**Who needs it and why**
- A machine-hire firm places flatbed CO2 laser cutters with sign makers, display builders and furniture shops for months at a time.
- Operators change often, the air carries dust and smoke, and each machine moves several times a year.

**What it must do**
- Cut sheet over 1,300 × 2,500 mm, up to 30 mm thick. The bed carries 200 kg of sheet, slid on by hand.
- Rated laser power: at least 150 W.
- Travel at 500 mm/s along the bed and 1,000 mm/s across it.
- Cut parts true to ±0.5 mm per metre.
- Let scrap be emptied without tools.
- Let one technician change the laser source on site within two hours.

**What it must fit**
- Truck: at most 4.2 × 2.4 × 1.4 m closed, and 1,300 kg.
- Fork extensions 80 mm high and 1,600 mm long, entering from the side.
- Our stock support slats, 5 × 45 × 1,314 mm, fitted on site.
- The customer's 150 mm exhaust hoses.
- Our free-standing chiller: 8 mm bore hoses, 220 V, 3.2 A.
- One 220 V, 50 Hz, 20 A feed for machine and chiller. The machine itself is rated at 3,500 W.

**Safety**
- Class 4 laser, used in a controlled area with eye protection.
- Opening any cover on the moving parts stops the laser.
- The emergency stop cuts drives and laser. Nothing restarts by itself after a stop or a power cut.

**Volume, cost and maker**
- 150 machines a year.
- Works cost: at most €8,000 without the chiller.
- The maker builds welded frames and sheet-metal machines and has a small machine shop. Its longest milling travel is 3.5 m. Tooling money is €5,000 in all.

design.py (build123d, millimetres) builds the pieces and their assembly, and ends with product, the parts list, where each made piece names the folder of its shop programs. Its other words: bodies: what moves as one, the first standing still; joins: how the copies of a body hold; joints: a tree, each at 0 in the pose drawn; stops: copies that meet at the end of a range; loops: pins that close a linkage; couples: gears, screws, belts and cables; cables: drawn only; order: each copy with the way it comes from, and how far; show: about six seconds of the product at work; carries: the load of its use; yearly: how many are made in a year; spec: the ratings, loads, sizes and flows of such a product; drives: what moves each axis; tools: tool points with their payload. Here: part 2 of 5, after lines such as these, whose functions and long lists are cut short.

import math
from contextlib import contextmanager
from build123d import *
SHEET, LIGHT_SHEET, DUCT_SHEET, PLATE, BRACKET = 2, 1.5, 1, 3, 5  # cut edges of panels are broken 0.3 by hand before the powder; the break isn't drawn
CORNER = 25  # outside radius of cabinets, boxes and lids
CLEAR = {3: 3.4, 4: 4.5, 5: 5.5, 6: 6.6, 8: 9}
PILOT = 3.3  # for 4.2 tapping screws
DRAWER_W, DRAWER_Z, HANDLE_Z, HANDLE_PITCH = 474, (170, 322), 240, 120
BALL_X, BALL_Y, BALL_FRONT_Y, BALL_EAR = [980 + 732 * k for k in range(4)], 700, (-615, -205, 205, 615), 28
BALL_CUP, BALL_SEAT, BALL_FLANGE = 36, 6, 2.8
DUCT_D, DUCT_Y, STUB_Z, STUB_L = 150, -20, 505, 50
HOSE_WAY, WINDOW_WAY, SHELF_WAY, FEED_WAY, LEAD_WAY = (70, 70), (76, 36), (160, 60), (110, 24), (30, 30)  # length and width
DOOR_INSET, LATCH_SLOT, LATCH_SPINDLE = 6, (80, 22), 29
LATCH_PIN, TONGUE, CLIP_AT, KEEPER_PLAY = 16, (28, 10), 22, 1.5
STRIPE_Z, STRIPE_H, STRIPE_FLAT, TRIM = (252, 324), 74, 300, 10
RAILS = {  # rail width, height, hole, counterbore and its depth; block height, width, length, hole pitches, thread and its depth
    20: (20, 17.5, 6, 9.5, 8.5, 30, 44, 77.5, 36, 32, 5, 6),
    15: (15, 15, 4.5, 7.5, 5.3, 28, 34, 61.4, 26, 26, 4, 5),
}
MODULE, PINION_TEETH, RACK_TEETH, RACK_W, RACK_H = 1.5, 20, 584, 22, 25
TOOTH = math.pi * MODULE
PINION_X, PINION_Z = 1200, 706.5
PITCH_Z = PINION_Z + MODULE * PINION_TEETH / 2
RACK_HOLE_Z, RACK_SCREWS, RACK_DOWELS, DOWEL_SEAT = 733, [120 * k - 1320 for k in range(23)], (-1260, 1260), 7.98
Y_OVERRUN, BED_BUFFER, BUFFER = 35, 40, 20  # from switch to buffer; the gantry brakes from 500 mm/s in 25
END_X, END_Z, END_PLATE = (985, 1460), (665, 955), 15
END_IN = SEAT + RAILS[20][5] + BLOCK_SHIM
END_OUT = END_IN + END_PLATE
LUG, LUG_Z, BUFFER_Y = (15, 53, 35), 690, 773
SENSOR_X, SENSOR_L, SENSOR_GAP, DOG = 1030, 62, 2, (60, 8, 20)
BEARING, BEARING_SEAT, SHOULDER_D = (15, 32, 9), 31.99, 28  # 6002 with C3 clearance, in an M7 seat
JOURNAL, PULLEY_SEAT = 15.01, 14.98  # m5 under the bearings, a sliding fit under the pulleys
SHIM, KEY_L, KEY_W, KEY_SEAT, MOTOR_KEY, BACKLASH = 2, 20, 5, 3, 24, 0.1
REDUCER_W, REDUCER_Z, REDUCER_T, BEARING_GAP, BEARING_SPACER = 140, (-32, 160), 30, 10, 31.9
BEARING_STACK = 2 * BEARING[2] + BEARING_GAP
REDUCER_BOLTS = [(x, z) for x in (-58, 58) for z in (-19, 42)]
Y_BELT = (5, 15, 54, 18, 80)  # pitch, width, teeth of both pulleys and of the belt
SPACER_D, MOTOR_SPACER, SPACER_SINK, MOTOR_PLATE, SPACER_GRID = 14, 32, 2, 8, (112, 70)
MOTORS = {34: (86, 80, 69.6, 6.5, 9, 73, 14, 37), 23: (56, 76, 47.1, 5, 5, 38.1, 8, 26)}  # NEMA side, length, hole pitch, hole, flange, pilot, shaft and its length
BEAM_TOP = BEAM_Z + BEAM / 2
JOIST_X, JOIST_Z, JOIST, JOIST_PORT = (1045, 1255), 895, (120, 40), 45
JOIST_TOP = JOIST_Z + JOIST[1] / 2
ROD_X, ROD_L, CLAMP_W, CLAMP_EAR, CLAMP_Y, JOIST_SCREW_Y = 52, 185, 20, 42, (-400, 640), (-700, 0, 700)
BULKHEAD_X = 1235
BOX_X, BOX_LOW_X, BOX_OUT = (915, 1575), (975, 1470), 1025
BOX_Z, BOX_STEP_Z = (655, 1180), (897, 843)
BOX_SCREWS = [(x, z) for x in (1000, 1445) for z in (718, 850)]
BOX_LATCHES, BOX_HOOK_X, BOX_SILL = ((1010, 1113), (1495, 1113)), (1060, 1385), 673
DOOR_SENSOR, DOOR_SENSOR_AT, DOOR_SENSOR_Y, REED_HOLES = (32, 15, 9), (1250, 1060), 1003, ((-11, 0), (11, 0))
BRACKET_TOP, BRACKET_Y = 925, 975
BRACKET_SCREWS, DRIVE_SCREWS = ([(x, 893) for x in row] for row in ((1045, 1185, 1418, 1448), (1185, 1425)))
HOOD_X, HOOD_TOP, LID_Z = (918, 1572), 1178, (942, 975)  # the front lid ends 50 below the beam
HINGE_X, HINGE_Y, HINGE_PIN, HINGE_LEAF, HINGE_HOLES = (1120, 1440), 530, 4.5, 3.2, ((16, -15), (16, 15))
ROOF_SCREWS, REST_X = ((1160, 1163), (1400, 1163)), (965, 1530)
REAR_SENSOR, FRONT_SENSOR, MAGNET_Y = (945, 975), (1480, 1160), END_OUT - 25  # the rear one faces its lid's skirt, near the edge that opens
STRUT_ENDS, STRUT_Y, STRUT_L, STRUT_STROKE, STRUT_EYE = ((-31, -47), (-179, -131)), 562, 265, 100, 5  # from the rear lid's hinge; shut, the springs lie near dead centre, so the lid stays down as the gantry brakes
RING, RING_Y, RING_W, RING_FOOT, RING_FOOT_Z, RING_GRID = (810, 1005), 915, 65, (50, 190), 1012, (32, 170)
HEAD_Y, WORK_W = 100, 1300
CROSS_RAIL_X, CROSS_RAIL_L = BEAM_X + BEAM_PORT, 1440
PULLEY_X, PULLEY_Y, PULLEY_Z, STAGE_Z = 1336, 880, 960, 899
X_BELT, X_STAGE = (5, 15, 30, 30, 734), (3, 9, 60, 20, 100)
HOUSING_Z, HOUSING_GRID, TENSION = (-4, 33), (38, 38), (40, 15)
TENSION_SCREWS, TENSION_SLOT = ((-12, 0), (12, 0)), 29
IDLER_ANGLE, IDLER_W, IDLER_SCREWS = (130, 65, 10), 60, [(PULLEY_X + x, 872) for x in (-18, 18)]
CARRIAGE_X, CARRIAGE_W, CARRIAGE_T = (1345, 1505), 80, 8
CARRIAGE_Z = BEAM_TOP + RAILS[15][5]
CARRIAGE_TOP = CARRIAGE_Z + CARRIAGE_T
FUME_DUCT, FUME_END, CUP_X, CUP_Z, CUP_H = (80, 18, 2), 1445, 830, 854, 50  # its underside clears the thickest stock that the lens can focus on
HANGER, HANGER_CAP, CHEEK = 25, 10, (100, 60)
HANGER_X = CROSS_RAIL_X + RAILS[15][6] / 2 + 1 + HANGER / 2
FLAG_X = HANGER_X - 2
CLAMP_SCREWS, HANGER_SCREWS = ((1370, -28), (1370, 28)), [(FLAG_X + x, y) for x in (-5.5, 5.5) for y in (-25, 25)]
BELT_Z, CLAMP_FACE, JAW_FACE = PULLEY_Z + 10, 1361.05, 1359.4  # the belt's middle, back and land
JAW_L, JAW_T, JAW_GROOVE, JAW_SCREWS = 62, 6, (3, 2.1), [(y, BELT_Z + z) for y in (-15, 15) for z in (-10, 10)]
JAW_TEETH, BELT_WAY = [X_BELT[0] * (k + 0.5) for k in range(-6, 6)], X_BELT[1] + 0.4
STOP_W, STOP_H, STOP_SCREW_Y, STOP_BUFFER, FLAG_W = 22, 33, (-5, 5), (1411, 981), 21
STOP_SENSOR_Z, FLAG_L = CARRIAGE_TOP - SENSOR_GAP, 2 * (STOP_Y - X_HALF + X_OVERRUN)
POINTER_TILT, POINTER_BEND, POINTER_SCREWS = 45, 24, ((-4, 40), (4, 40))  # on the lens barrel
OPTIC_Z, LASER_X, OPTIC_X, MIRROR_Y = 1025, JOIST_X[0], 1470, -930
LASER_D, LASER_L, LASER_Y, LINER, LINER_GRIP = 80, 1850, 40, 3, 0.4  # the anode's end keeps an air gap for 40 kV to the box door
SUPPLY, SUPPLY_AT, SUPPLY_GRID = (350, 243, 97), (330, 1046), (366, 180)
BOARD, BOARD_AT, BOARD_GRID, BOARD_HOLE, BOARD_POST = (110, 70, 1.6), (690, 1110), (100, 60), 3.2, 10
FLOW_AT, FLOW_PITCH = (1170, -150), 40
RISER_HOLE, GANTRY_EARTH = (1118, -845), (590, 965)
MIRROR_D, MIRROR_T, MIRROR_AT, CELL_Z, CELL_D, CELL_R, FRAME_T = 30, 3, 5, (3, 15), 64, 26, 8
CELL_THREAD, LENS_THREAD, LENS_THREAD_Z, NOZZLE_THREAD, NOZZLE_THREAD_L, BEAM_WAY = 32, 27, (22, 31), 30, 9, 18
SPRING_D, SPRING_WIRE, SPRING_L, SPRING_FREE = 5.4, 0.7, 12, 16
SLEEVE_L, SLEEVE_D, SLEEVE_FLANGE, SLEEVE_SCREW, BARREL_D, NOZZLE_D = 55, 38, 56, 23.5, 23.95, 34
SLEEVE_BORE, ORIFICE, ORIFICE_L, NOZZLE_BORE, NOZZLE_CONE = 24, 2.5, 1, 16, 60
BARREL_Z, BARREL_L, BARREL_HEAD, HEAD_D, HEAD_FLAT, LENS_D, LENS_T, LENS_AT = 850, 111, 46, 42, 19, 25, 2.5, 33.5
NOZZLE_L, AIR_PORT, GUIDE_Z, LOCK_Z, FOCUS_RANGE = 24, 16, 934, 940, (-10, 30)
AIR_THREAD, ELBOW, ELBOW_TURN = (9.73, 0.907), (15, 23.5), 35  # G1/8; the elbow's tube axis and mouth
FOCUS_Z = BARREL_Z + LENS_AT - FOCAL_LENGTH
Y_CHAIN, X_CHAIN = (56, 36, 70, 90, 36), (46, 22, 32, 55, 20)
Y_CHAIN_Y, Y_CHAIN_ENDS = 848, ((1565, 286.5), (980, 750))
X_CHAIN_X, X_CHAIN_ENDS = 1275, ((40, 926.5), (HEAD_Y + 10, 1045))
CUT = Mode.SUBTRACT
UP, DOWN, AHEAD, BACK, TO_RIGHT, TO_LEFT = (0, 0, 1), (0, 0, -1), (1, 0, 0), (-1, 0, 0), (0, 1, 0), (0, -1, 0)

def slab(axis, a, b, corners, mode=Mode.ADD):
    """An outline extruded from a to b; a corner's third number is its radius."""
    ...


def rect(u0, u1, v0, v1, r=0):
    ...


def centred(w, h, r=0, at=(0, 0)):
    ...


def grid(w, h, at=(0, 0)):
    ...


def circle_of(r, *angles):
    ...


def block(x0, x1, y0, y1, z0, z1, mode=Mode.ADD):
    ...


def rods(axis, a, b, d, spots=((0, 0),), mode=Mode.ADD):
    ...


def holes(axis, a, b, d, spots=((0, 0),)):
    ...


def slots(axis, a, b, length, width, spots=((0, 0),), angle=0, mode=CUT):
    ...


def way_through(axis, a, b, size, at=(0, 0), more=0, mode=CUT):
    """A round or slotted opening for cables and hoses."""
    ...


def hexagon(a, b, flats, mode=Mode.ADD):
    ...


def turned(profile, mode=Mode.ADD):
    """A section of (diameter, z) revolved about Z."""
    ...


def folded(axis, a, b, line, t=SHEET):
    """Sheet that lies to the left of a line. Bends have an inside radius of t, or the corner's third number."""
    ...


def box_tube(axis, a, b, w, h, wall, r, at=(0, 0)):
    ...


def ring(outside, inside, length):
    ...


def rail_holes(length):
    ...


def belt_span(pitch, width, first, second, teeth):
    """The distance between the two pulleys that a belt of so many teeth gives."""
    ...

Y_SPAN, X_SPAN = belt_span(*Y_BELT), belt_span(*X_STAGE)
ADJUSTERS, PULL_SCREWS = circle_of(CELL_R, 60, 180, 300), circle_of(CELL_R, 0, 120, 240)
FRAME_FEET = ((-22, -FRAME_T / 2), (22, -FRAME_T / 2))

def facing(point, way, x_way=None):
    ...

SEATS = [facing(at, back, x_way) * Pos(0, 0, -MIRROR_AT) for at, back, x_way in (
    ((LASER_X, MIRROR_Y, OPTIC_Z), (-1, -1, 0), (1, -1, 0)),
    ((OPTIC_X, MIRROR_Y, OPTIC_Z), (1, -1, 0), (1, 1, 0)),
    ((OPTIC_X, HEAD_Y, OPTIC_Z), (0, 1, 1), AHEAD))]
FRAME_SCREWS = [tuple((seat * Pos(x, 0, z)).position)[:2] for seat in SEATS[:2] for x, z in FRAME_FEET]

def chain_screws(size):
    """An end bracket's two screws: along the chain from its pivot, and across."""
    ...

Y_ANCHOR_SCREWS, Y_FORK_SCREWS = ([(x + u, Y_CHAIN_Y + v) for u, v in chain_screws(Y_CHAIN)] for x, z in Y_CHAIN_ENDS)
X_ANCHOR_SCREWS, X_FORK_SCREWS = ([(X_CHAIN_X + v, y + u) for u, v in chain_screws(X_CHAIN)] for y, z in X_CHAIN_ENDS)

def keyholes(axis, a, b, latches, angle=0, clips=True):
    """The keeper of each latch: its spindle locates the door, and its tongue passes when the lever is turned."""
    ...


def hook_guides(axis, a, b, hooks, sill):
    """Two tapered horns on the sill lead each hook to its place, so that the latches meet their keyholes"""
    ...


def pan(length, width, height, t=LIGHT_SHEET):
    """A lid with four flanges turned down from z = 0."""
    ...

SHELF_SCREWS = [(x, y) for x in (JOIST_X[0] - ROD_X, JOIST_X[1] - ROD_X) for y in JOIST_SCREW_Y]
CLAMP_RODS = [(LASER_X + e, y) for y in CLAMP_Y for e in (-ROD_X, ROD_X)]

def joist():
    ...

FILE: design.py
def make_tube_beam():
    with BuildPart() as part:
        joist()
        holes("Z", 0, JOIST[1] / 2, 8, [(x - LASER_X, y) for x, y in CLAMP_RODS])
    return part.part


def make_chain_beam():
    with BuildPart() as part:
        joist()
        holes("Z", 0, JOIST[1] / 2, 4, [(x - JOIST_X[1], y) for x, y in X_ANCHOR_SCREWS])
    return part.part


FLOW_SCREWS = [(FLOW_AT[0] + e, FLOW_AT[1]) for e in (-FLOW_PITCH / 2, FLOW_PITCH / 2)]


def make_tube_shelf():
    back, face, top = HOOD_X[0] + 22, BULKHEAD_X + SHEET, HOOD_TOP - 4
    with BuildPart() as part:
        folded("Y", 1 - END_IN, END_IN - 1, [(back, LID_Z[0] - 2), (back, JOIST_TOP), (face, JOIST_TOP), (face, top - SHEET), (face + 20, top - SHEET)])
        for d, spots in ((CLEAR[5], SHELF_SCREWS), (CLEAR[8], CLAMP_RODS), (PILOT, FLOW_SCREWS)):
            holes("Z", JOIST_TOP, JOIST_TOP + SHEET, d, spots)
        holes("X", BULKHEAD_X, face, PILOT, grid(*SUPPLY_GRID, SUPPLY_AT))
        holes("X", BULKHEAD_X, face, CLEAR[3], grid(*BOARD_GRID, BOARD_AT))
        holes("X", BULKHEAD_X, face, CLEAR[8], [GANTRY_EARTH])
    return part.part


def make_junction_board():
    with BuildPart() as part:
        slab("Z", 0, BOARD[2], centred(*BOARD[:2]))
        holes("Z", 0, BOARD[2], BOARD_HOLE, grid(*BOARD_GRID))
    return part.part


def make_tube_clamp():  # the nuts draw the two halves solid, so the glass feels only its sponge liner
    with BuildPart() as part:
        slab("Z", -CLAMP_W / 2, CLAMP_W / 2, [(-64, 0), (64, 0), (64, CLAMP_EAR, 3), (40, CLAMP_EAR, 10), (22, 54, 6), (-22, 54, 6), (-40, CLAMP_EAR, 10), (-64, CLAMP_EAR, 3)])
        holes("Z", -CLAMP_W, CLAMP_W, LASER_D + 2 * LINER)
        holes("Y", 0, 60, CLEAR[8], [(-ROD_X, 0), (ROD_X, 0)])
    return part.part


# Y reducer, about the pinion's axis

def bearing_seats(z0, z1):
    """Two seats for 6002 bearings, with the shoulder between them."""
    d, w = BEARING_SEAT, BEARING[2]
    turned([(0, z0), (d + 1, z0), (d, z0 + 0.5), (d, z0 + w), (SHOULDER_D, z0 + w), (SHOULDER_D, z1 - w), (d, z1 - w), (d, z1 - 0.5), (d + 1, z1), (0, z1)], CUT)


def make_reducer_body():
    with BuildPart() as part:
        slab("Z", 0, REDUCER_T, rect(-REDUCER_W / 2, REDUCER_W / 2, *REDUCER_Z, 8))
        holes("Z", 0, BEARING_STACK, BEARING_SEAT)  # one bore for both bearings, down to a shoulder
        chamfer(part.edges(Select.LAST).filter_by(GeomType.CIRCLE).sort_by(Axis.Z)[0], 0.5)
        holes("Z", 0, REDUCER_T, SHOULDER_D)
        holes("Y", REDUCER_Z[0], 0, 4, [(0, BEARING_STACK / 2)])
        holes("Z", 0, REDUCER_T, 9.5, REDUCER_BOLTS)  # the play sets the mesh
        holes("Z", 10, REDUCER_T, 6, grid(*SPACER_GRID, (0, Y_SPAN)))
        holes("Z", REDUCER_T - SPACER_SINK, REDUCER_T, SPACER_D + 0.25, grid(*SPACER_GRID, (0, Y_SPAN)))
    return part.part


def make_bearing_spacer():  # between the outer rings; a set screw holds it, and with it the outer bearing against the shoulder
    return ring(BEARING_SPACER, SHOULDER_D - 1, BEARING_GAP)


def make_inner_spacer():  # between the inner rings, so that no press force passes through the balls
    return ring(20, BEARING[0] + 0.25, BEARING_GAP)


def make_motor_plate():
    _, _, pitch, _, _, pilot, _, _ = MOTORS[34]
    with BuildPart() as part:
        slab("Z", 0, MOTOR_PLATE, centred(REDUCER_W, 100, 8))
        holes("Z", 0, MOTOR_PLATE, pilot + 0.2)  # NEMA 34 face
        holes("Z", 0, MOTOR_PLATE, 6, grid(pitch, pitch))
        slots("Z", 0, MOTOR_PLATE, 13, CLEAR[6], grid(*SPACER_GRID), 90)  # they tension the belt
    return part.part


def make_motor_spacer():
    return ring(SPACER_D, CLEAR[6], MOTOR_SPACER)


PINION_FACE, PINION_SHOULDER, PINION_L, PINION_KEY = 22, 44, 104, 89
PINION_STEP = PINION_SHOULDER + BEARING_STACK
PINION_BLANK = [(MODULE * (PINION_TEETH + 2), 0), (MODULE * (PINION_TEETH + 2), PINION_FACE), (20, PINION_FACE), (20, PINION_SHOULDER),
                (JOURNAL, PINION_SHOULDER), (JOURNAL, PINION_STEP), (PULLEY_SEAT, PINION_STEP), (PULLEY_SEAT, PINION_L - 1), (BEARING[0] - 1.2, PINION_L)]


def keyways(d, *places):
    """DIN 6885 seats for 5 x 5 keys, toward +x."""
    slots("X", d / 2 - KEY_SEAT, d, KEY_L, KEY_W, [(0, z) for z in places], 90)


def make_pinion_shaft():
    pitch, angle = MODULE * PINION_TEETH / 2, math.radians(20)
    base, root, tip = pitch * math.cos(angle), pitch - 1.25 * MODULE, pitch + MODULE + 0.2

    def flank(r):
        roll = math.acos(min(base / r, 1))
        half = (TOOTH / 2 + BACKLASH) / (2 * pitch) + math.tan(roll) - roll - math.tan(angle) + angle
        return r * math.cos(half), r * math.sin(half)

    side = [flank(r) for r in (root, base, pitch + 0.2, tip)]
    with BuildSketch() as gap:
        with BuildLine():
            Line((side[0][0], 0), side[0])
            Line(side[0], side[1])
            ThreePointArc(*side[1:])
            Line(side[3], (tip + 1, 0))
            mirror(about=Plane.XZ)
        make_face()
    with BuildPart() as part:
        turned([(0, 0), *PINION_BLANK, (0, PINION_L)])
        with BuildSketch():
            with PolarLocations(0, PINION_TEETH, 180 / PINION_TEETH):
                add(gap.sketch)
        extrude(amount=PINION_FACE, dir=UP, mode=CUT)
        keyways(BEARING[0], PINION_KEY)
    return part.part


# X drive

def make_drive_bracket():
    _, _, pitch, _, _, pilot, _, _ = MOTORS[23]
    under, motor = BRACKET_TOP - BRACKET, (PULLEY_X - X_SPAN, PULLEY_Y)
    with BuildPart() as part:
        folded("X", 1170, 1440, [(PULLEY_Y + 50, BRACKET_TOP), (END_OUT, BRACKET_TOP), (END_OUT, 880)], BRACKET)
        holes("Y", END_OUT, END_OUT + BRACKET, CLEAR[6], DRIVE_SCREWS)
        holes("Z", under, BRACKET_TOP, 40.4, [(PULLEY_X, PULLEY_Y)])
        holes("Z", under, BRACKET_TOP, 4, grid(*HOUSING_GRID, (PULLEY_X, PULLEY_Y)))
        slots("Z", under, BRACKET_TOP, pilot + 5, pilot + 0.5, [motor])  # NEMA 23 face; the slots tension the belt
        slots("Z", under, BRACKET_TOP, 9, 5, grid(pitch, pitch, motor))
    return part.part


def make_mirror_bracket():
    under = BRACKET_TOP - BRACKET
    with BuildPart() as part:
        folded("X", END_X[0] + 10, OPTIC_X + 40, [(-END_OUT, 880), (-END_OUT, BRACKET_TOP), (-BRACKET_Y, BRACKET_TOP)], BRACKET)
        holes("Y", -END_OUT, -END_OUT - BRACKET, CLEAR[6], BRACKET_SCREWS)
        holes("Z", under, BRACKET_TOP, CLEAR[4], FRAME_SCREWS)
        way_through("Z", under, BRACKET_TOP, LEAD_WAY, RISER_HOLE)
        slab("Z", END_Z[0], BRACKET_TOP, centred(IDLER_W + 8, 2 * IDLER_ANGLE[0] + 8, 4, (PULLEY_X, -END_OUT)), CUT)  # clear of the idler's bracket
    return part.part


def make_idler_bracket():  # it takes the belt's pull straight to the end of the cross beam, apart from the mirrors
    reach, drop, wall = IDLER_ANGLE
    with BuildPart() as part:
        slab("X", -IDLER_W / 2, IDLER_W / 2, [(0, 0), (reach, 0), (reach, wall), (wall, wall), (wall, drop), (0, drop)])
        holes("Y", 0, wall, CLEAR[6], [(x - PULLEY_X, BRACKET_TOP - z) for x, z in IDLER_SCREWS])
        holes("Z", 0, wall, CLEAR[4], [(x, PULLEY_Y - END_OUT + TENSION[0]) for x, _ in TENSION_SCREWS])
        slots("Z", 0, wall, TENSION_SLOT, CLEAR[8], [(0, PULLEY_Y - END_OUT)], 90)
    return part.part


HOUSING_OUTSIDE = [(39, HOUSING_Z[0]), (40, HOUSING_Z[0] + 0.5), (40, 0), (66, 0), (66, 6), (44, 6), (44, HOUSING_Z[1] - 0.5), (43, HOUSING_Z[1])]


def make_bearing_housing():
    with BuildPart() as part:
        turned([(0, HOUSING_Z[0]), *HOUSING_OUTSIDE, (0, HOUSING_Z[1])])
        bearing_seats(*HOUSING_Z)
        holes("Z", 0, 6, CLEAR[4], grid(*HOUSING_GRID))
    return part.part


CROSS_SHAFT_L, CROSS_KEYS, CROSS_STEPS = 93, (12.5, 78), (25, 62)
CROSS_BLANK = [(BEARING[0] - 1.2, 0), (PULLEY_SEAT, 1), (PULLEY_SEAT, CROSS_STEPS[0]), *[(JOURNAL, z) for z in CROSS_STEPS],
               (PULLEY_SEAT, CROSS_STEPS[1]), (PULLEY_SEAT, CROSS_SHAFT_L - 1), (BEARING[0] - 1.2, CROSS_SHAFT_L)]


def make_cross_shaft():
    with BuildPart() as part:
        turned([(0, 0), *CROSS_BLANK, (0, CROSS_SHAFT_L)])
        keyways(BEARING[0], *CROSS_KEYS)
    return part.part


IDLER_POST = PULLEY_Z - 1 - BRACKET_TOP


def make_idler_post():
    with BuildPart() as part:
        turned([(8, 0), (24, 0), (24, IDLER_POST - 3), (18, IDLER_POST), (8, IDLER_POST)])
        holes("Y", -12, 12, 5, [(0, TENSION[1])])
    return part.part


def make_tension_block():
    with BuildPart() as part:
        block(-18, 18, -6, 6, 0, 25)
        holes("Y", -6, 6, CLEAR[5], [(0, TENSION[1])])
        holes("Z", 0, 12, 4, TENSION_SCREWS)
    return part.part


def make_cross_stop():
    top = BEAM_TOP + STOP_H
    with BuildPart() as part:
        block(CROSS_RAIL_X - 12, HANGER_X + 12, -STOP_W / 2, STOP_W / 2, BEAM_TOP, top)
        holes("Z", BEAM_TOP, top, CLEAR[5], [(CROSS_RAIL_X, y) for y in STOP_SCREW_Y])
        holes("Y", -STOP_W, STOP_W, 6, [STOP_BUFFER])
        holes("Z", BEAM_TOP, top, 12, [(HANGER_X, 0)])  # M12 x 1
    return part.part


# Head

SLEEVE_SCREWS = ((-SLEEVE_SCREW, 0), (SLEEVE_SCREW, 0))
CARRIAGE_SCREWS = grid(*RAILS[15][8:10], (CROSS_RAIL_X, 0))


def make_carriage():
    with BuildPart() as part:
        slab("Z", 0, CARRIAGE_T, rect(*CARRIAGE_X, -CARRIAGE_W / 2, CARRIAGE_W / 2, 5))
        holes("Z", 0, CARRIAGE_T, SLEEVE_BORE + 2, [(OPTIC_X, 0)])
        holes("Z", 0, CARRIAGE_T, CLEAR[4], [*CARRIAGE_SCREWS, *CLAMP_SCREWS, *[(OPTIC_X + x, y) for x, y in SLEEVE_SCREWS]])
        holes("Z", 0, CARRIAGE_T, CLEAR[5], HANGER_SCREWS)
    return part.part


def make_limit_flag():  # its ends pass over the limit switches before the carriage meets a buffer
    with BuildPart() as part:
        slab("Z", 0, PLATE, centred(FLAG_W, FLAG_L, 3, (FLAG_X, 0)))
        holes("Z", 0, PLATE, CLEAR[5], HANGER_SCREWS)
    return part.part


def make_belt_clamp():  # the belt's back lies in its channel, and the jaw is drawn up on the lands beside it
    with BuildPart() as part:
        block(JAW_FACE, CLAMP_FACE + 16, -35, 35, 2 * BELT_Z - CARRIAGE_Z, CARRIAGE_Z)
        slab("X", JAW_FACE, CLAMP_FACE, centred(CARRIAGE_W, BELT_WAY, at=(0, BELT_Z)), CUT)
        holes("Z", CARRIAGE_Z - 12, CARRIAGE_Z, 4, CLAMP_SCREWS)
        holes("X", JAW_FACE, CLAMP_FACE + 16, 3, JAW_SCREWS)
    return part.part


def make_belt_jaw():  # its HTD 5M grooves lock six teeth of each end of the belt
    width, depth = JAW_GROOVE
    with BuildPart() as part:
        block(JAW_FACE - JAW_T, JAW_FACE, -JAW_L / 2, JAW_L / 2, 2 * BELT_Z - CARRIAGE_Z, CARRIAGE_Z)
        holes("X", JAW_FACE - JAW_T, JAW_FACE, CLEAR[3], JAW_SCREWS)
        slots("Z", BEAM_TOP, CARRIAGE_Z, 2 * depth, width, [(JAW_FACE, y) for y in JAW_TEETH])
    return part.part


ARM_TOP = X_CHAIN_ENDS[1][1] - X_CHAIN[1] / 2 - 0.5


def make_chain_arm():
    x = CARRIAGE_X[0] + 10
    with BuildPart() as part:
        folded("Y", -36, 48, [(X_CHAIN_X - 18, ARM_TOP - SHEET), (x, ARM_TOP - SHEET), (x, CARRIAGE_TOP), (x + 23, CARRIAGE_TOP)])
        slab("Z", ARM_TOP - SHEET, ARM_TOP, rect(X_CHAIN_X - 30, X_CHAIN_X + 22, -50, 22, 3), CUT)
        holes("Z", CARRIAGE_TOP, CARRIAGE_TOP + SHEET, CLEAR[4], CLAMP_SCREWS)
        holes("Z", ARM_TOP - SHEET, ARM_TOP, PILOT, [(u, y - HEAD_Y) for u, y in X_FORK_SCREWS])
    return part.part


def make_mirror_block():
    """About the middle of the third mirror, whose cell lies over the slanted face."""
    low, high = CARRIAGE_TOP - OPTIC_Z, 22
    edge = -high - MIRROR_AT * math.sqrt(2)
    with BuildPart() as part:
        slab("X", -CELL_D / 2, CELL_D / 2, [(low, low), (high, low), (high, edge), (edge, high), (low, high)])
        holes("Y", low, high, 17)
        holes("Z", low, high, 17)
        holes("Z", low, low + 10, 4, SLEEVE_SCREWS)
        with Locations(Pos(-OPTIC_X, -HEAD_Y, -OPTIC_Z) * SEATS[2]), Locations(*PULL_SCREWS):
            Hole(1.5, 10)
    return part.part


def make_mirror_frame():
    foot = BRACKET_TOP - OPTIC_Z
    with BuildPart() as part:
        slab("Z", -FRAME_T, 0, [(-CELL_D / 2, foot, 1), (CELL_D / 2, foot, 1), (CELL_D / 2, CELL_D / 2, 10), (-CELL_D / 2, CELL_D / 2, 10)])
        holes("Z", -FRAME_T, 0, 43)
        holes("Z", -FRAME_T, 0, 3, PULL_SCREWS)
        holes("Y", foot, foot + 12, 4, FRAME_FEET)
    return part.part


def make_mirror_cell():  # seat for a 30 mm mirror, M32 x 1 behind it
    (z0, z1), back = CELL_Z, MIRROR_AT + MIRROR_T
    with BuildPart() as part:
        turned([(27, z0), (CELL_D, z0), (CELL_D, z1 - 0.5), (CELL_D - 1, z1), (CELL_THREAD, z1), (CELL_THREAD, back + 2), (CELL_THREAD - 1, back + 2), (CELL_THREAD - 1, back),
                (MIRROR_D + 0.2, back), (MIRROR_D + 0.2, MIRROR_AT), (27, MIRROR_AT)])
        holes("Z", z0, z1, 5, ADJUSTERS)  # M5 x 0.5
        holes("Z", z0, z1, 3.6, PULL_SCREWS)
    return part.part


def retaining_ring(thread, nose, bore):
    with BuildPart() as part:
        turned([(bore, 0), (nose, 0), (nose, 2), (thread, 3), (thread, 7), (bore, 7)])
        holes("Z", 4.5, 7, 1.5, circle_of((nose + bore) / 4, 0, 180))  # for the pin spanner
    return part.part


def make_mirror_ring():
    return retaining_ring(CELL_THREAD, MIRROR_D, 22)


def make_lens_ring():
    return retaining_ring(LENS_THREAD, LENS_D, BEAM_WAY)


def make_mirror_spring():
    return ring(SPRING_D, SPRING_D - 2 * SPRING_WIRE, SPRING_L)


def make_sleeve():
    bore = SLEEVE_BORE
    with BuildPart() as part:
        turned([(bore + 1, -SLEEVE_L), (SLEEVE_D - 1, -SLEEVE_L), (SLEEVE_D, 0.5 - SLEEVE_L), (SLEEVE_D, -4), (SLEEVE_FLANGE, -4), (SLEEVE_FLANGE, 0), (bore, 0), (bore, 0.5 - SLEEVE_L)])
        holes("Z", -4, 0, CLEAR[4], SLEEVE_SCREWS)
        holes("X", 0, SLEEVE_D, 5, [(0, LOCK_Z - CARRIAGE_Z)])
        holes("Y", -SLEEVE_D, 0, 3, [(0, GUIDE_Z - CARRIAGE_Z)])
    return part.part


GROOVE_L, GROOVE_W, GROOVE_FLOOR = FOCUS_RANGE[1] - FOCUS_RANGE[0] + 3.2, 3.2, 10.5
GROOVE_Z = GUIDE_Z - BARREL_Z - sum(FOCUS_RANGE) / 2


def make_lens_barrel():  # seat for a 25 mm lens, M27 x 1 for its ring, then the air chamber with its G1/8 port, and M30 x 1 for the nozzle
    low, high = LENS_THREAD_Z
    with BuildPart() as part:
        turned([(NOZZLE_THREAD, 0), (HEAD_D, 0), (HEAD_D, BARREL_HEAD), (BARREL_D, BARREL_HEAD), (BARREL_D, BARREL_L - 0.5), (BARREL_D - 1, BARREL_L),
                (BEAM_WAY, BARREL_L), (BEAM_WAY, LENS_AT + LENS_T), (LENS_D + 0.2, LENS_AT + LENS_T), (LENS_D + 0.2, LENS_AT),
                (LENS_THREAD - 1, LENS_AT), (LENS_THREAD - 1, high), (LENS_THREAD, high), (LENS_THREAD, low),
                (NOZZLE_THREAD - 1, low), (NOZZLE_THREAD - 1, NOZZLE_THREAD_L), (NOZZLE_THREAD, NOZZLE_THREAD_L)])
        for axis in "XY":  # flats for the air elbow and the pointer's bracket
            slab(axis, HEAD_FLAT, HEAD_D, rect(-HEAD_D / 2, HEAD_D / 2, 0, BARREL_HEAD), CUT)
        holes("X", 0, HEAD_FLAT, AIR_THREAD[0], [(0, AIR_PORT)])
        holes("Y", HEAD_FLAT - 7, HEAD_FLAT, 3, POINTER_SCREWS)
        slots("Y", -BARREL_D, -GROOVE_FLOOR, GROOVE_L, GROOVE_W, [(0, GROOVE_Z)], 90)
    return part.part


def nozzle_cone(d):
    """The height at which the nozzle's inner cone has this diameter."""
    return ORIFICE_L - NOZZLE_L + (d - ORIFICE) / 2 / math.tan(math.radians(NOZZLE_CONE / 2))


def make_nozzle():  # coned inside down to a short land, which passes all that the 18 mm beam way does
    with BuildPart() as part:
        turned([(ORIFICE, -NOZZLE_L), (6, -NOZZLE_L), (NOZZLE_D, -6), (NOZZLE_D, 0), (NOZZLE_THREAD - 1.6, 0), (NOZZLE_THREAD - 1.6, 2), (NOZZLE_THREAD, 2), (NOZZLE_THREAD, 6),
                (NOZZLE_THREAD - 1.4, 6.7), (NOZZLE_BORE, 6.7), *[(d, nozzle_cone(d)) for d in (NOZZLE_BORE, ORIFICE)]])
    return part.part


POINTER_LEG = Pos(0, HEAD_FLAT, POINTER_BEND) * Rot(-POINTER_TILT, 0, 0)
POINTER_REACH = Plane(POINTER_LEG).to_local_coords(Vector(0, 0, FOCUS_Z - BARREL_Z)).Y
POINTER_SEAT = POINTER_LEG * Pos(0, POINTER_REACH, 0)
BARREL = Pos(OPTIC_X, HEAD_Y, BARREL_Z)
ELBOW_SEAT = BARREL * Pos(HEAD_FLAT, 0, AIR_PORT) * Rot(-ELBOW_TURN, 0, 0)


def make_pointer_bracket():  # it rides on the lens barrel, so the red dot stays on the focus; its slots trim the aim
    (y, z), = circle_of(POINTER_REACH + 12, -POINTER_TILT)
    with BuildPart() as part:
        folded("X", -11, 11, [(HEAD_FLAT, BARREL_HEAD), (HEAD_FLAT, POINTER_BEND), (HEAD_FLAT + y, POINTER_BEND + z)], PLATE)
        slots("Y", HEAD_FLAT, HEAD_FLAT + PLATE, CLEAR[3] + 2, CLEAR[3], POINTER_SCREWS, 90)
        with Locations(POINTER_SEAT):
            Hole(6.2, 5)
    return part.part


def make_fume_hanger():
    with BuildPart() as part:
        box_tube("Z", CUP_Z + FUME_DUCT[1], CARRIAGE_Z - HANGER_CAP, HANGER, FUME_DUCT[0], FUME_DUCT[2], 0, (HANGER_X, 0))
    return part.part


def make_hanger_cap():
    with BuildPart() as part:
        slab("Z", CARRIAGE_Z - HANGER_CAP, CARRIAGE_Z, centred(HANGER, FUME_DUCT[0], at=(HANGER_X, 0)))
        holes("Z", CARRIAGE_Z - HANGER_CAP, CARRIAGE_Z, 5, HANGER_SCREWS)
    return part.part


def make_duct_cheek():  # one on each side carries the duct's moment round the corner into the hanger
    (length, height), back, front, low, high = CHEEK, HANGER_X - HANGER / 2 + SHEET, HANGER_X + HANGER / 2 - SHEET, CUP_Z + SHEET, CUP_Z + FUME_DUCT[1] - SHEET
    with BuildPart() as part:
        slab("Y", -PLATE / 2, PLATE / 2, [(front - length, low, 2), (front, low, 2), (front, low + height, 2), (back, low + height, 2), (back, high, 5), (front - length, high, 2)])
    return part.part


DUCT_MOUTH = DUCT_D / 2 - 15  # from the cup's axis


def make_fume_duct():
    with BuildPart() as part:
        box_tube("X", CUP_X + DUCT_MOUTH, FUME_END, *FUME_DUCT, 0, (0, CUP_Z + FUME_DUCT[1] / 2))
    return part.part


CUP_WINDOW = (FUME_DUCT[0] + 0.4, FUME_DUCT[1])
CUP_ANGLE = 2 * math.degrees(math.asin(CUP_WINDOW[0] / (DUCT_D - 2 * SHEET)))


def make_fume_cup():
    with BuildPart() as part:
        add(ring(DUCT_D, DUCT_D - 2 * SHEET, CUP_H))
        with BuildSketch(Plane.XZ.rotated((0, 0, -CUP_ANGLE / 2))):
            with Locations((DUCT_D / 2, CUP_WINDOW[1] / 2)):
                Rectangle(10, CUP_WINDOW[1])
        revolve(axis=Axis.Z, revolution_arc=CUP_ANGLE, mode=CUT)
    return part.part


def make_cup_floor():  # flush with the undersides of cup and duct
    with BuildPart() as part:
        rods("Z", 0, SHEET, DUCT_D - 2 * SHEET - 0.4)
        block(DUCT_MOUTH, DUCT_D, -DUCT_D, DUCT_D, 0, SHEET, CUT)
    return part.part


# End boxes and hood

def box_outline(inset):
    (x0, x1), (u0, u1), (z0, z1) = ((a + inset, b - inset) for a, b in (BOX_X, BOX_LOW_X, BOX_Z))
    rear, front = (z + inset for z in BOX_STEP_Z)
    r = CORNER - inset
    return [(u0, z0, r), (u1, z0, r), (u1, front), (x1, front, r), (x1, z1, r), (x0, z1, r), (x0, rear, r), (u0, rear)]


BOX_W = BOX_OUT - END_OUT - 3 * SHEET
BOX_BEND = CORNER - LIGHT_SHEET
LID_RESTS = [(x, HOOD_TOP - LIGHT_SHEET - BUFFER / 2) for x in REST_X]
LID_SENSORS = [facing((x, END_OUT, z), way, along) for (x, z), way, along in ((REAR_SENSOR, BACK, UP), (FRONT_SENSOR, UP, AHEAD))]
LID_SENSOR_SCREWS = [tuple((seat * Pos(e)).position)[::2] for seat in LID_SENSORS for e, _ in REED_HOLES]
RING_SCREWS = grid(*RING_GRID, (RING_Y, RING_FOOT_Z))


def make_box_wall():
    window = [(PINION_X - 76, 668, 4), (PINION_X + 76, 668, 4), (PINION_X + 76, 856, 4), (1380, 856, 4), (1380, 872, 4), (1520, 872, 6), (1520, 1075, 6), (1240, 1075, 6),
              (1240, 1125, 6), (992, 1125, 6), (992, 872, 6), (PINION_X - 76, 872, 4)]  # for reducer, bracket, belt, tube and beam
    with BuildPart() as part:
        slab("Y", -SHEET / 2, SHEET / 2, box_outline(0))
        slab("Y", -SHEET, SHEET, window, CUT)
        holes("Y", -SHEET, SHEET, CLEAR[6], BOX_SCREWS + LID_RESTS)
        holes("Y", -SHEET, SHEET, CLEAR[4], ROOF_SCREWS)
        holes("Y", -SHEET, SHEET, CLEAR[3], LID_SENSOR_SCREWS)
        holes("Y", -SHEET, SHEET, 28, [(SENSOR_X, LUG_Z)])
    return part.part


def make_box_frame():
    (x0, x1), (u0, u1), (rear, front), top = BOX_X, BOX_LOW_X, BOX_STEP_Z, BOX_LATCHES[0][1] - 18
    with BuildPart() as part:
        slab("Y", -SHEET / 2, SHEET / 2, box_outline(0))
        slab("Y", -SHEET, SHEET, [(x, z, 8) for x, z in ((u0 + 16, BOX_SILL), (u1 - 16, BOX_SILL), (u1 - 16, front + 20), (x1 - 20, front + 20),
                                                          (x1 - 20, top), (x0 + 20, top), (x0 + 20, rear + 20), (u0 + 16, rear + 20))], CUT)
        hook_guides("Y", -SHEET / 2, SHEET / 2, BOX_HOOK_X, BOX_SILL)
        for latch, angle in zip(BOX_LATCHES, (0, 180)):
            keyholes("Y", -SHEET, SHEET, [latch], angle)
        holes("Y", -SHEET, SHEET, 14, [*ROOF_SCREWS, *LID_RESTS, *LID_SENSOR_SCREWS])  # for the driver
    return part.part


def make_sensor_bracket():  # it holds the door's reed sensor behind the box frame
    frame = BOX_OUT - 2 * SHEET - DOOR_SENSOR_Y
    with BuildPart() as part:
        folded("X", -18, 18, [(0, -10), (0, 39), (frame, 39), (frame, 63)])
        holes("Y", -SHEET, 0, 3, REED_HOLES)
    return part.part


def make_left_box_hood():
    corners = box_outline(0)[2:]
    with BuildPart() as part:
        folded("Y", -BOX_W / 2, BOX_W / 2, [(*c[:2], BOX_BEND) for c in corners], LIGHT_SHEET)
    return part.part


BOX_MID = END_OUT + SHEET + BOX_W / 2


def make_right_box_hood():
    with BuildPart() as part:
        add(make_left_box_hood())
        holes("X", BOX_X[0], BOX_X[0] + SHEET, PILOT, [(y - BOX_MID, z) for y, z in RING_SCREWS])
    return part.part


def make_left_box_skirt():
    corners = box_outline(0)
    with BuildPart() as part:
        folded("Y", -BOX_W / 2, BOX_W / 2, [(*c[:2], BOX_BEND) for c in (corners[-1], *corners[:3])], LIGHT_SHEET)
    return part.part


def make_right_box_skirt():
    with BuildPart() as part:
        add(make_left_box_skirt())
        slab("X", BOX_LOW_X[0], BOX_LOW_X[0] + SHEET, centred(Y_CHAIN[2] + 10, 56, 4, (Y_CHAIN_Y - BOX_MID, Y_CHAIN_ENDS[1][1] - 2)), CUT)
    return part.part


LEDGE_TOP = Y_CHAIN_ENDS[1][1] - Y_CHAIN[1] / 2 - 0.5


def make_chain_ledge():
    x, wall = Y_CHAIN_ENDS[1][0], END_OUT + SHEET
    with BuildPart() as part:
        folded("X", x + 22, x + 70, [(wall, LEDGE_TOP + 30), (wall, LEDGE_TOP - BRACKET), (Y_CHAIN_Y + 38, LEDGE_TOP - BRACKET)], BRACKET)
        holes("Z", LEDGE_TOP - BRACKET, LEDGE_TOP, 4, Y_FORK_SCREWS)
    return part.part


def make_box_door():
    with BuildPart() as part:
        slab("Y", -SHEET / 2, SHEET / 2, box_outline(DOOR_INSET))
        slots("Y", -SHEET, SHEET, *LATCH_SLOT, BOX_LATCHES)
    return part.part


def make_box_trim():
    rear, front = BOX_X[0] + DOOR_INSET, BOX_LOW_X[1] + 6
    with BuildPart() as part:
        slab("Y", -TRIM / 2, TRIM / 2, [(rear, 908), (1138, 908), (1352, 796), (front, 796), (front, 850), (1375, 850), (1155, 965), (rear, 965)])
    return part.part


def make_hose_ring():  # a through spigot: the hose from the head's cup is clipped on its inner end, that of the workshop's extractor on its outer end
    return ring(DUCT_D, DUCT_D - 2 * SHEET, RING_W)


def make_ring_gusset():
    (x, z), foot, half = RING, BOX_X[0] - PLATE, RING_FOOT[1] / 2
    tips = [*circle_of(DUCT_D / 2 + 4, 75), *circle_of(DUCT_D / 4, 75, -75), *circle_of(DUCT_D / 2 + 4, -75)]
    with BuildPart() as part:
        slab("Y", RING_Y - PLATE / 2, RING_Y + PLATE / 2, [(foot, RING_FOOT_Z - half), (foot, RING_FOOT_Z + half), *[(x + u, z + v) for u, v in tips]])
        holes("Y", RING_Y - PLATE, RING_Y + PLATE, DUCT_D, [RING])
    return part.part


def make_ring_foot():
    with BuildPart() as part:
        slab("X", -PLATE, 0, centred(*RING_FOOT, 3))
        holes("X", -PLATE, 0, CLEAR[4], grid(*RING_GRID))
    return part.part


def make_hood_roof():
    middle = sum(HINGE_X) / 2
    half = HINGE_X[1] - middle
    with BuildPart() as part:
        pan(2 * half - 2, 2 * END_OUT, 25)
        holes("Y", -END_OUT, END_OUT, PILOT, [(x - middle, z - HOOD_TOP) for x, z in ROOF_SCREWS])
        holes("Z", -LIGHT_SHEET, 0, CLEAR[4], [(side * (half - u), y + v) for side in (-1, 1) for y in (-HINGE_Y, HINGE_Y) for u, v in HINGE_HOLES])
    return part.part


def lid(k):
    side = 2 * k - 1
    line = [(HOOD_X[k] - side * 14, LID_Z[k]), (HOOD_X[k], LID_Z[k]), (HOOD_X[k], HOOD_TOP, BOX_BEND), (HINGE_X[k] + side, HOOD_TOP)]
    with BuildPart() as part:
        folded("Y", 2 - END_OUT, END_OUT - 2, line[::side], LIGHT_SHEET)
        holes("Z", HOOD_TOP - LIGHT_SHEET, HOOD_TOP, CLEAR[4], [(HINGE_X[k] + side * u, y + v) for y in (-HINGE_Y, HINGE_Y) for u, v in HINGE_HOLES])
    return part.part


def make_rear_lid():
    return lid(0)


def make_front_lid():
    return lid(1)


# Two gas springs carry the rear lid. Their lugs are built about its hinge

REAR_HINGE = Pos(HINGE_X[0], 0, HOOD_TOP + HINGE_PIN)
STRUT_SHUT, STRUT_LUG_Y = math.dist(*STRUT_ENDS), STRUT_Y + STRUT_EYE / 2 + 5.5


def make_roof_lug():
    (x, z), flange, top, low = STRUT_ENDS[0], 1 + LIGHT_SHEET, -HINGE_PIN - LIGHT_SHEET, -31
    with BuildPart() as part:
        slab("Y", -PLATE / 2, PLATE / 2, [(flange + 3, top), (flange, top - 3), (flange, low), (x + 8, low, 3), (x - 10, z + 8, 5), (x - 10, z - 10, 8), (x + 10, z - 10, 8),
                                          (40, low, 10), (105, top - 8, 3), (105, top)])
        holes("Y", -PLATE, PLATE, 6, [(x, z)])
    return part.part


def make_lid_lug():
    (x, z), skirt = STRUT_ENDS[1], HOOD_X[0] + LIGHT_SHEET - HINGE_X[0]
    with BuildPart() as part:
        slab("Y", -PLATE / 2, PLATE / 2, [(skirt, z - 55), (x + 10, z - 8, 5), (x + 10, z + 10, 5), (skirt, z + 25)])
        holes("Y", -PLATE, PLATE, 6, [(x, z)])
    return part.part


# Bought parts

HEADS = {3: (5.5, 2.5), 4: (7, 3), 5: (8.5, 4), 6: (10, 5), 8: (13, 6)}  # ISO 4762 head and key

NUTS = {4: (7, 3.2), 5: (8, 2.5), 6: (10, 5.2), 8: (13, 6.8), 12: (18, 6), 14: (17, 4), 16: (24, 14.8), 22: (27, 5)}


def make_cap_screw(d, length):
    head, key = HEADS[d]
    with BuildPart() as part:
        turned([(0, -length), (0.76 * d, -length), (d, 0.12 * d - length), (d, 0), (head, 0), (head, d), (0, d)])
        hexagon(0.45 * d, d, key, CUT)
    return part.part


def make_hex_screw():
    with BuildPart() as part:
        turned([(0, -45), (3.8, -45), (5, -44.4), (5, 0), (0, 0)])
        hexagon(0, 3.5, NUTS[5][0])
    return part.part


def make_button_screw(length):
    with BuildPart() as part:
        turned([(0, -length), (3.8, -length), (5, 0.6 - length), (5, 0), (9.5, 0), (9.5, 0.4), (8.6, 1.1), (3.8, 2.75), (0, 2.75)])
        hexagon(1.1, 2.75, 3, CUT)
    return part.part


def make_countersunk_screw():
    with BuildPart() as part:
        turned([(0, -12), (3.2, -12), (4, -11.6), (4, -2.48), (8.96, 0), (0, 0)])
        hexagon(-1.5, 0, 2.5, CUT)
    return part.part


def make_tapping_screw():
    with BuildPart() as part:
        turned([(0, -9.5), (0.8, -9.5), (4.2, -6.1), (4.2, 0), (8, 0), (8, 2), (5.2, 3.5), (0, 3.5)])
        block(-2, 2, -0.5, 0.5, 1.6, 3.5, CUT)
        block(-0.5, 0.5, -2, 2, 1.6, 3.5, CUT)
    return part.part


def make_set_screw():
    with BuildPart() as part:
        turned([(0, -6), (3.1, -6), (4, -5.5), (4, 0), (0, 0)])
        hexagon(-2.5, 0, 2, CUT)
    return part.part


def make_nut(d, height=None):
    flats, height = NUTS[d][0], height or NUTS[d][1]
    with BuildPart() as part:
        hexagon(0, height, flats)
        holes("Z", 0, height, d)
    return part.part


def make_lock_nut():
    with BuildPart() as part:
        add(make_nut(4))
        turned([(4, NUTS[4][1]), (6.6, NUTS[4][1]), (5.6, 5), (4, 5)])
    return part.part


def make_grommet(size, sheet=SHEET, lip=7):
    with BuildPart() as part:
        for a, b, more in ((-sheet - 2.2, -sheet, lip), (-sheet, 0, 0), (0, 2.2, 7)):
            way_through("Z", a, b, size, more=more, mode=Mode.ADD)
        fillet(part.edges().group_by(Axis.Z)[0] + part.edges().group_by(Axis.Z)[-1], 0.9)
        way_through("Z", -sheet - 3, 3, size, more=-6)
    return part.part


def make_pin(d, a, b):
    with BuildPart() as part:
        rods("Z", a, b, d)
    return part.part


def make_key():
    with BuildPart() as part:
        slots("X", -KEY_SEAT, KEY_W - KEY_SEAT, KEY_L, KEY_W, angle=90, mode=Mode.ADD)
    return part.part


def make_board_post():
    with BuildPart() as part:
        hexagon(0, BOARD_POST, 5.5)
        holes("Z", 0, BOARD_POST, 3)
    return part.part


def make_foot():
    with BuildPart() as part:
        turned([(0, 0), (80, 0), (80, 10), (68, 20), (36, 26), (16, 26), (16, 130), (0, 130)])
        hexagon(26, 38, 24)
    return part.part


def rail_section(size, length, play, mode):
    w, h = RAILS[size][0] / 2 + play, RAILS[size][1]
    half = [(w, -play), (w, 0.45 * h), (w - 0.135 * size, 0.58 * h), (w - 0.135 * size, 0.68 * h), (w, 0.8 * h), (w, h + play)]
    slab("X", -length / 2, length / 2, half + [(-y, z) for y, z in half[::-1]], mode)


def make_rail(size, length):
    _, height, hole, head, sink = RAILS[size][:5]
    with BuildPart() as part:
        rail_section(size, length, 0, Mode.ADD)
        with Locations(*[(x, 0, height) for x in rail_holes(length)]):
            CounterBoreHole(hole / 2, head / 2, sink, height)
    return part.part


def make_rail_block(size):
    height, width, length, along, apart, thread, depth = RAILS[size][5:]
    with BuildPart() as part:
        slab("Z", 4.5, height, centred(0.65 * length, width))
        slab("Z", 4.5, height - 1.2, centred(length, width - 1.2))
        rail_section(size, length, 0.1, CUT)
        holes("Z", height - depth, height, thread, grid(along, apart))
        rods("X", length / 2, length / 2 + 6, 5, [(0, height - 6)])  # grease nipple
    return part.part


def make_rack():
    """Pitch line on z = 0, teeth down, screwed from +y."""
    half, lean = RACK_TEETH * TOOTH / 2, math.tan(math.radians(20))
    tooth = [(side * (TOOTH / 4 + z * lean), z) for side, z in ((-1, 1.25 * MODULE), (-1, -MODULE), (1, -MODULE), (1, 1.25 * MODULE))]
    edge = [(TOOTH * (k + 0.5) - half + x, z) for k in range(RACK_TEETH) for x, z in tooth]
    with BuildPart() as part:
        block(edge[0][0], edge[-1][0], 0, RACK_W, 2 * MODULE, RACK_H - MODULE)
        for start, d, places in ((0, 7, RACK_SCREWS), (12, 11, RACK_SCREWS), (0, 8, RACK_DOWELS)):
            holes("Y", start, RACK_W, d, [(x, RACK_HOLE_Z - PITCH_Z) for x in places])
        teeth = Wire.make_polygon([(x, 0, z) for x, z in (*edge, (edge[-1][0], 2 * MODULE), (edge[0][0], 2 * MODULE))])
        extrude(Face(teeth), amount=RACK_W, dir=TO_RIGHT, clean=False)
    return part.part


def make_stepper(size):
    side, length, pitch, hole, flange, pilot, shaft, _ = MOTORS[size]
    with BuildPart() as part:
        slab("Z", -length, 0, centred(side, side, 4))
        for at in grid(side, side):
            slab("Z", -length, -flange, centred(side - pitch + 2 * hole, side - pitch + 2 * hole, hole - 0.5, at), CUT)
        rods("Z", 0, 1.6, pilot)
        holes("Z", -flange, 0, hole, grid(pitch, pitch))
        turned([(0, 4 - length), (shaft + 0.1, 4 - length), (shaft + 0.1, 18 - length), (0.55 * side + 0.4, 18 - length), (0.55 * side + 0.4, -12), (shaft + 0.1, -12), (shaft + 0.1, 2), (0, 2)], CUT)
        block(-8, 8, side / 2, side / 2 + 6, 4 - length, 14 - length)  # keyed four-pole plug
    return part.part


def make_rotor(size):
    side, length, _, _, _, _, shaft, reach = MOTORS[size]
    with BuildPart() as part:
        turned([(0, 5 - length), (shaft, 5 - length), (shaft, 18.1 - length), (0.55 * side, 18.1 - length), (0.55 * side, -12.1), (shaft, -12.1), (shaft, reach - 0.5), (shaft - 1, reach), (0, reach)])
        if size == 34:
            keyways(shaft, MOTOR_KEY)
        else:
            block(-shaft, shaft, shaft / 2 - 0.5, shaft, 5, reach, CUT)
    return part.part


CORDS = {5: (0.57, 1.17), 3: (0.38, 0.85)}  # HTD belt: land inside and back outside the pitch line
PULLEYS = {  # pitch, belt width, teeth, bore, hub
    "Gantry pulley": (*Y_BELT[:3], 15, 32), "Gantry motor pulley": (*Y_BELT[:2], Y_BELT[3], 14, 26),
    "Cross pulley": (*X_BELT[:3], 15, 30), "Stage pulley": (*X_STAGE[:3], 15, 28), "Cross motor pulley": (*X_STAGE[:2], X_STAGE[3], 8, 18),
}


def toothed_wheel(pitch, width, teeth):
    d = pitch * teeth / math.pi - 2 * CORDS[pitch][0]
    rods("Z", 0, width + 5, d)
    holes("Z", 0, width + 5, 0.66 * pitch, circle_of(d / 2 - 0.1 * pitch, *[360 * k / teeth for k in range(teeth)]))
    rods("Z", 0, 1.5, d + 5)
    rods("Z", width + 3.5, width + 5, d + 5)


def pulley_length(name):
    return 28 if PULLEYS[name][0] == 5 else 20


def pulley_screw(name):
    return (PULLEYS[name][1] + 5 + pulley_length(name)) / 2


def make_pulley(name):
    pitch, width, teeth, bore, hub = PULLEYS[name]
    length = pulley_length(name)
    with BuildPart() as part:
        toothed_wheel(pitch, width, teeth)
        rods("Z", width + 5, length, hub)
        holes("Z", 0, length, bore)
        holes("Y", 0, hub, 4, [(0, pulley_screw(name))])
        if bore > 8:
            block(0, bore / 2 + 2.3, -2.5, 2.5, 0, length, CUT)
    return part.part


def make_idler():
    with BuildPart() as part:
        toothed_wheel(*X_BELT[:3])
        turned([(0, 0), (16.1, 0), (16.1, 3.95), (22.1, 3.95), (22.1, 16.05), (16.1, 16.05), (16.1, 20), (0, 20)], CUT)
    return part.part


def make_idler_core():
    with BuildPart() as part:
        turned([(8.2, -1), (16, -1), (16, 4), (22, 4), (22, 16), (16, 16), (16, 21), (8.2, 21)])
    return part.part


def make_belt(pitch, width, first, second, teeth):
    """The first pulley turns about the origin and the second lies along +x."""
    (land, back), span = CORDS[pitch], belt_span(pitch, width, first, second, teeth)
    r1, r2 = (n * pitch / (2 * math.pi) for n in (first, second))
    lean = math.acos((r1 - r2) / span)
    wrap, run = r1 * (math.pi - lean), span * math.sin(lean)

    def point(s, out):
        if s < wrap:
            return (r1 + out) * math.cos(math.pi - s / r1), (r1 + out) * math.sin(math.pi - s / r1)
        if s < wrap + run:
            return (r1 + out) * math.cos(lean) + (s - wrap) * math.sin(lean), (r1 + out) * math.sin(lean) - (s - wrap) * math.cos(lean)
        turn = lean - (s - wrap - run) / r2
        return span + (r2 + out) * math.cos(turn), (r2 + out) * math.sin(turn)

    half = [point((k + u) * pitch, 0.05 - land - depth * pitch) for k in range(teeth // 2) for u, depth in ((0.12, 0.37), (0.27, 0), (0.73, 0), (0.88, 0.37))]
    a, b = point(wrap, back), point(wrap + run, back)
    with BuildPart() as part:
        with BuildSketch(Plane.XY.offset(2.5)):
            with BuildLine():
                ThreePointArc((a[0], -a[1]), (-r1 - back, 0), a)
                Line(a, b)
                ThreePointArc(b, (span + r2 + back, 0), (b[0], -b[1]))
                Line((b[0], -b[1]), (a[0], -a[1]))
            make_face()
        extrude(amount=width, dir=UP)
        slab("Z", 0, width + 5, half + [(x, -y) for x, y in half[::-1]], CUT)
    return part.part


def make_bearing_inner():
    return ring(20.4, BEARING[0], BEARING[2])


def make_bearing_outer():
    _, d, w = BEARING
    with BuildPart() as part:
        turned([(26.6, 0), (d, 0), (d, w), (26.6, w), (26.6, w - 0.3), (20.5, w - 0.3), (20.5, 0.3), (26.6, 0.3)])
    return part.part


def chain_cheeks(size, x, to, inner):
    """A pair of cheeks round the pivot at x: the inner pair carries the studs, the outer pair their holes."""
    _, h, w = size[:3]
    a, b = (w / 2 - 5.5, w / 2 - 3) if inner else (w / 2 - 2.5, w / 2)
    for side in (-1, 1):
        rods("Y", side * a, side * b, h, [(x, 0)])
        block(x, to, side * a, side * b, -h / 2, h / 2)
        if inner:
            rods("Y", side * a, side * w / 2, h / 3, [(x, 0)])
        else:
            holes("Y", side * a, side * b, h / 3 + 0.6, [(x, 0)])


def make_chain_link(size):
    pitch, h, w = size[:3]
    with BuildPart() as part:
        chain_cheeks(size, 0, pitch / 2, False)
        chain_cheeks(size, pitch, pitch / 2, True)
        box_tube("X", pitch / 2 - 7, pitch / 2 + 7, w, h, 3, 0)
    return part.part


def make_chain_bracket(size, inner):
    _, h, w = size[:3]
    with BuildPart() as part:
        chain_cheeks(size, 0, h / 2 + 25, inner)
        block(h / 2 + 6, h / 2 + 25, -w / 2, w / 2, -h / 2 - 0.5, 2.5 - h / 2)
        holes("Z", -h, 0, CLEAR[4], chain_screws(size))
    return part.part


def make_buffer():
    with BuildPart() as part:
        rods("Z", 0, BUFFER, BUFFER)
        rods("Z", -10, 0, 6)
    return part.part


def make_bed_buffer():
    with BuildPart() as part:
        rods("Z", 0, BED_BUFFER, BED_BUFFER)
        rods("Z", -23, 0, 8)
    return part.part


def strut_eye(toward):
    rods("Y", -STRUT_EYE / 2, STRUT_EYE / 2, 13)
    block(-4, 4, -STRUT_EYE / 2, STRUT_EYE / 2, 0, 14 * toward)
    holes("Y", -STRUT_EYE, STRUT_EYE, 6.1)


def make_gas_spring():
    with BuildPart() as part:
        turned([(0, 12), (15, 12), (15, STRUT_STROKE + 40), (6.1, STRUT_STROKE + 40), (6.1, STRUT_STROKE + 26), (13, STRUT_STROKE + 26), (13, 20), (0, 20)])
        strut_eye(1)
    return part.part


def make_gas_spring_rod():
    end = STRUT_STROKE + 20 - STRUT_L
    with BuildPart() as part:
        turned([(0, end), (12.9, end), (12.9, end + 6), (6, end + 6), (6, -12), (0, -12)])
        strut_eye(-1)
    return part.part


def make_proximity_switch():
    with BuildPart() as part:
        turned([(0, 0), (12, 0), (12, 56), (7, 56), (7, SENSOR_L), (0, SENSOR_L)])
    return part.part


def make_lid_sensor():
    with BuildPart() as part:
        block(-15, 15, -30, 0, -6, 11)
        holes("Y", -10, 0, 3, REED_HOLES)
    return part.part


def make_door_sensor():
    with BuildPart() as part:
        slab("Z", 0, DOOR_SENSOR[2], centred(*DOOR_SENSOR[:2], 1))
        holes("Z", 0, DOOR_SENSOR[2], CLEAR[3], REED_HOLES)
    return part.part


def make_ball_unit():
    with BuildPart() as part:
        rods("Z", 0, BALL_FLANGE, 45)
        slots("Z", 0, BALL_FLANGE, 2 * BALL_EAR + 18, 18, mode=Mode.ADD)
        turned([(0, -19.7), (28, -19.7), (BALL_CUP, -14), (BALL_CUP, BALL_FLANGE), (26, 5.5), (0, 5.5)])
        with Locations((0, 0, -1.3)):
            Sphere(11.1)
        holes("Z", 0, BALL_FLANGE, CLEAR[5], [(-BALL_EAR, 0), (BALL_EAR, 0)])
    return part.part


def make_handle():
    half = HANDLE_PITCH / 2
    with BuildPart() as part:
        slab("Z", -6, 6, [(-half - 6, 0), (-half - 6, -40, 16), (half + 6, -40, 16), (half + 6, 0), (half - 6, 0), (half - 6, -31, 7), (6 - half, -31, 7), (6 - half, 0)])
        holes("Y", -12, 0, 5, [(-half, 0), (half, 0)])
    return part.part


def make_latch():
    """About its middle, on the door's face, with the spindle toward +x."""
    with BuildPart() as part:
        slots("Z", 0, 5, 98, 29, mode=Mode.ADD)
        chamfer(part.edges().group_by(Axis.Z)[-1], 1.5)
        rods("Z", 5, 7, 16, [(-LATCH_SPINDLE, 0)])
        rods("Z", 7, 8, 18, [(-LATCH_SPINDLE, 0)])  # the button's rim catches the lever
        slots("Z", 0.2 - SHEET, 0, *LATCH_SLOT, mode=Mode.ADD)
        with Locations((-CLIP_AT, 0)):
            Box(10, LATCH_SLOT[1] - 1, 10, align=(Align.CENTER, Align.CENTER, Align.MAX))
        for side in (-1, 1):  # spring clips
            slab("X", -CLIP_AT - 5, 5 - CLIP_AT, [(side * (LATCH_SLOT[1] / 2 + y), z - SHEET) for y, z in ((-1, 0), (0.5, 0), (-1, -8))])
        keyholes("Z", -SHEET, 5, [(0, 0)], clips=False)
    return part.part


def make_latch_lever():
    with BuildPart() as part:
        slots("Z", 5, 7, 61.4, 19, [(LATCH_SPINDLE - 19, 0)], mode=Mode.ADD)
        rods("Z", -7, 5, LATCH_PIN, [(LATCH_SPINDLE, 0)])
        rods("Z", 7, 8, 13, [(LATCH_SPINDLE, 0)])  # lock cylinder and keyway
        slab("Z", 2, 8, centred(7, 1.6, at=(LATCH_SPINDLE, 0)), CUT)
        slab("Z", -7, -2 * SHEET, centred(*TONGUE[::-1], 4, (LATCH_SPINDLE, TONGUE[0] / 2)))
    return part.part


def hinge_plate(side):
    slab("Z", -HINGE_PIN, HINGE_LEAF - HINGE_PIN, centred(21, 50, 3, (15.5 * side, 0)))
    with Locations(*[(side * u, v, HINGE_LEAF - HINGE_PIN) for u, v in HINGE_HOLES]):
        CounterSinkHole(CLEAR[4] / 2, 4.48, HINGE_LEAF, 90)  # ISO 10642 M4


def make_hinge_leaf():
    with BuildPart() as part:
        hinge_plate(1)
        for side in (-1, 1):
            rods("Y", side * 8.1, side * 22, 2 * HINGE_PIN - 0.4)
            block(0, 6, side * 8.1, side * 22, -HINGE_PIN, HINGE_LEAF - HINGE_PIN)
        rods("Y", -9, 9, 4)
    return part.part


def make_hinge_flap():
    with BuildPart() as part:
        hinge_plate(-1)
        rods("Y", -8, 8, 2 * HINGE_PIN - 0.4)
        block(-6, 0, -8, 8, -HINGE_PIN, HINGE_LEAF - HINGE_PIN)
        holes("Y", -8, 8, 4.1)
    return part.part
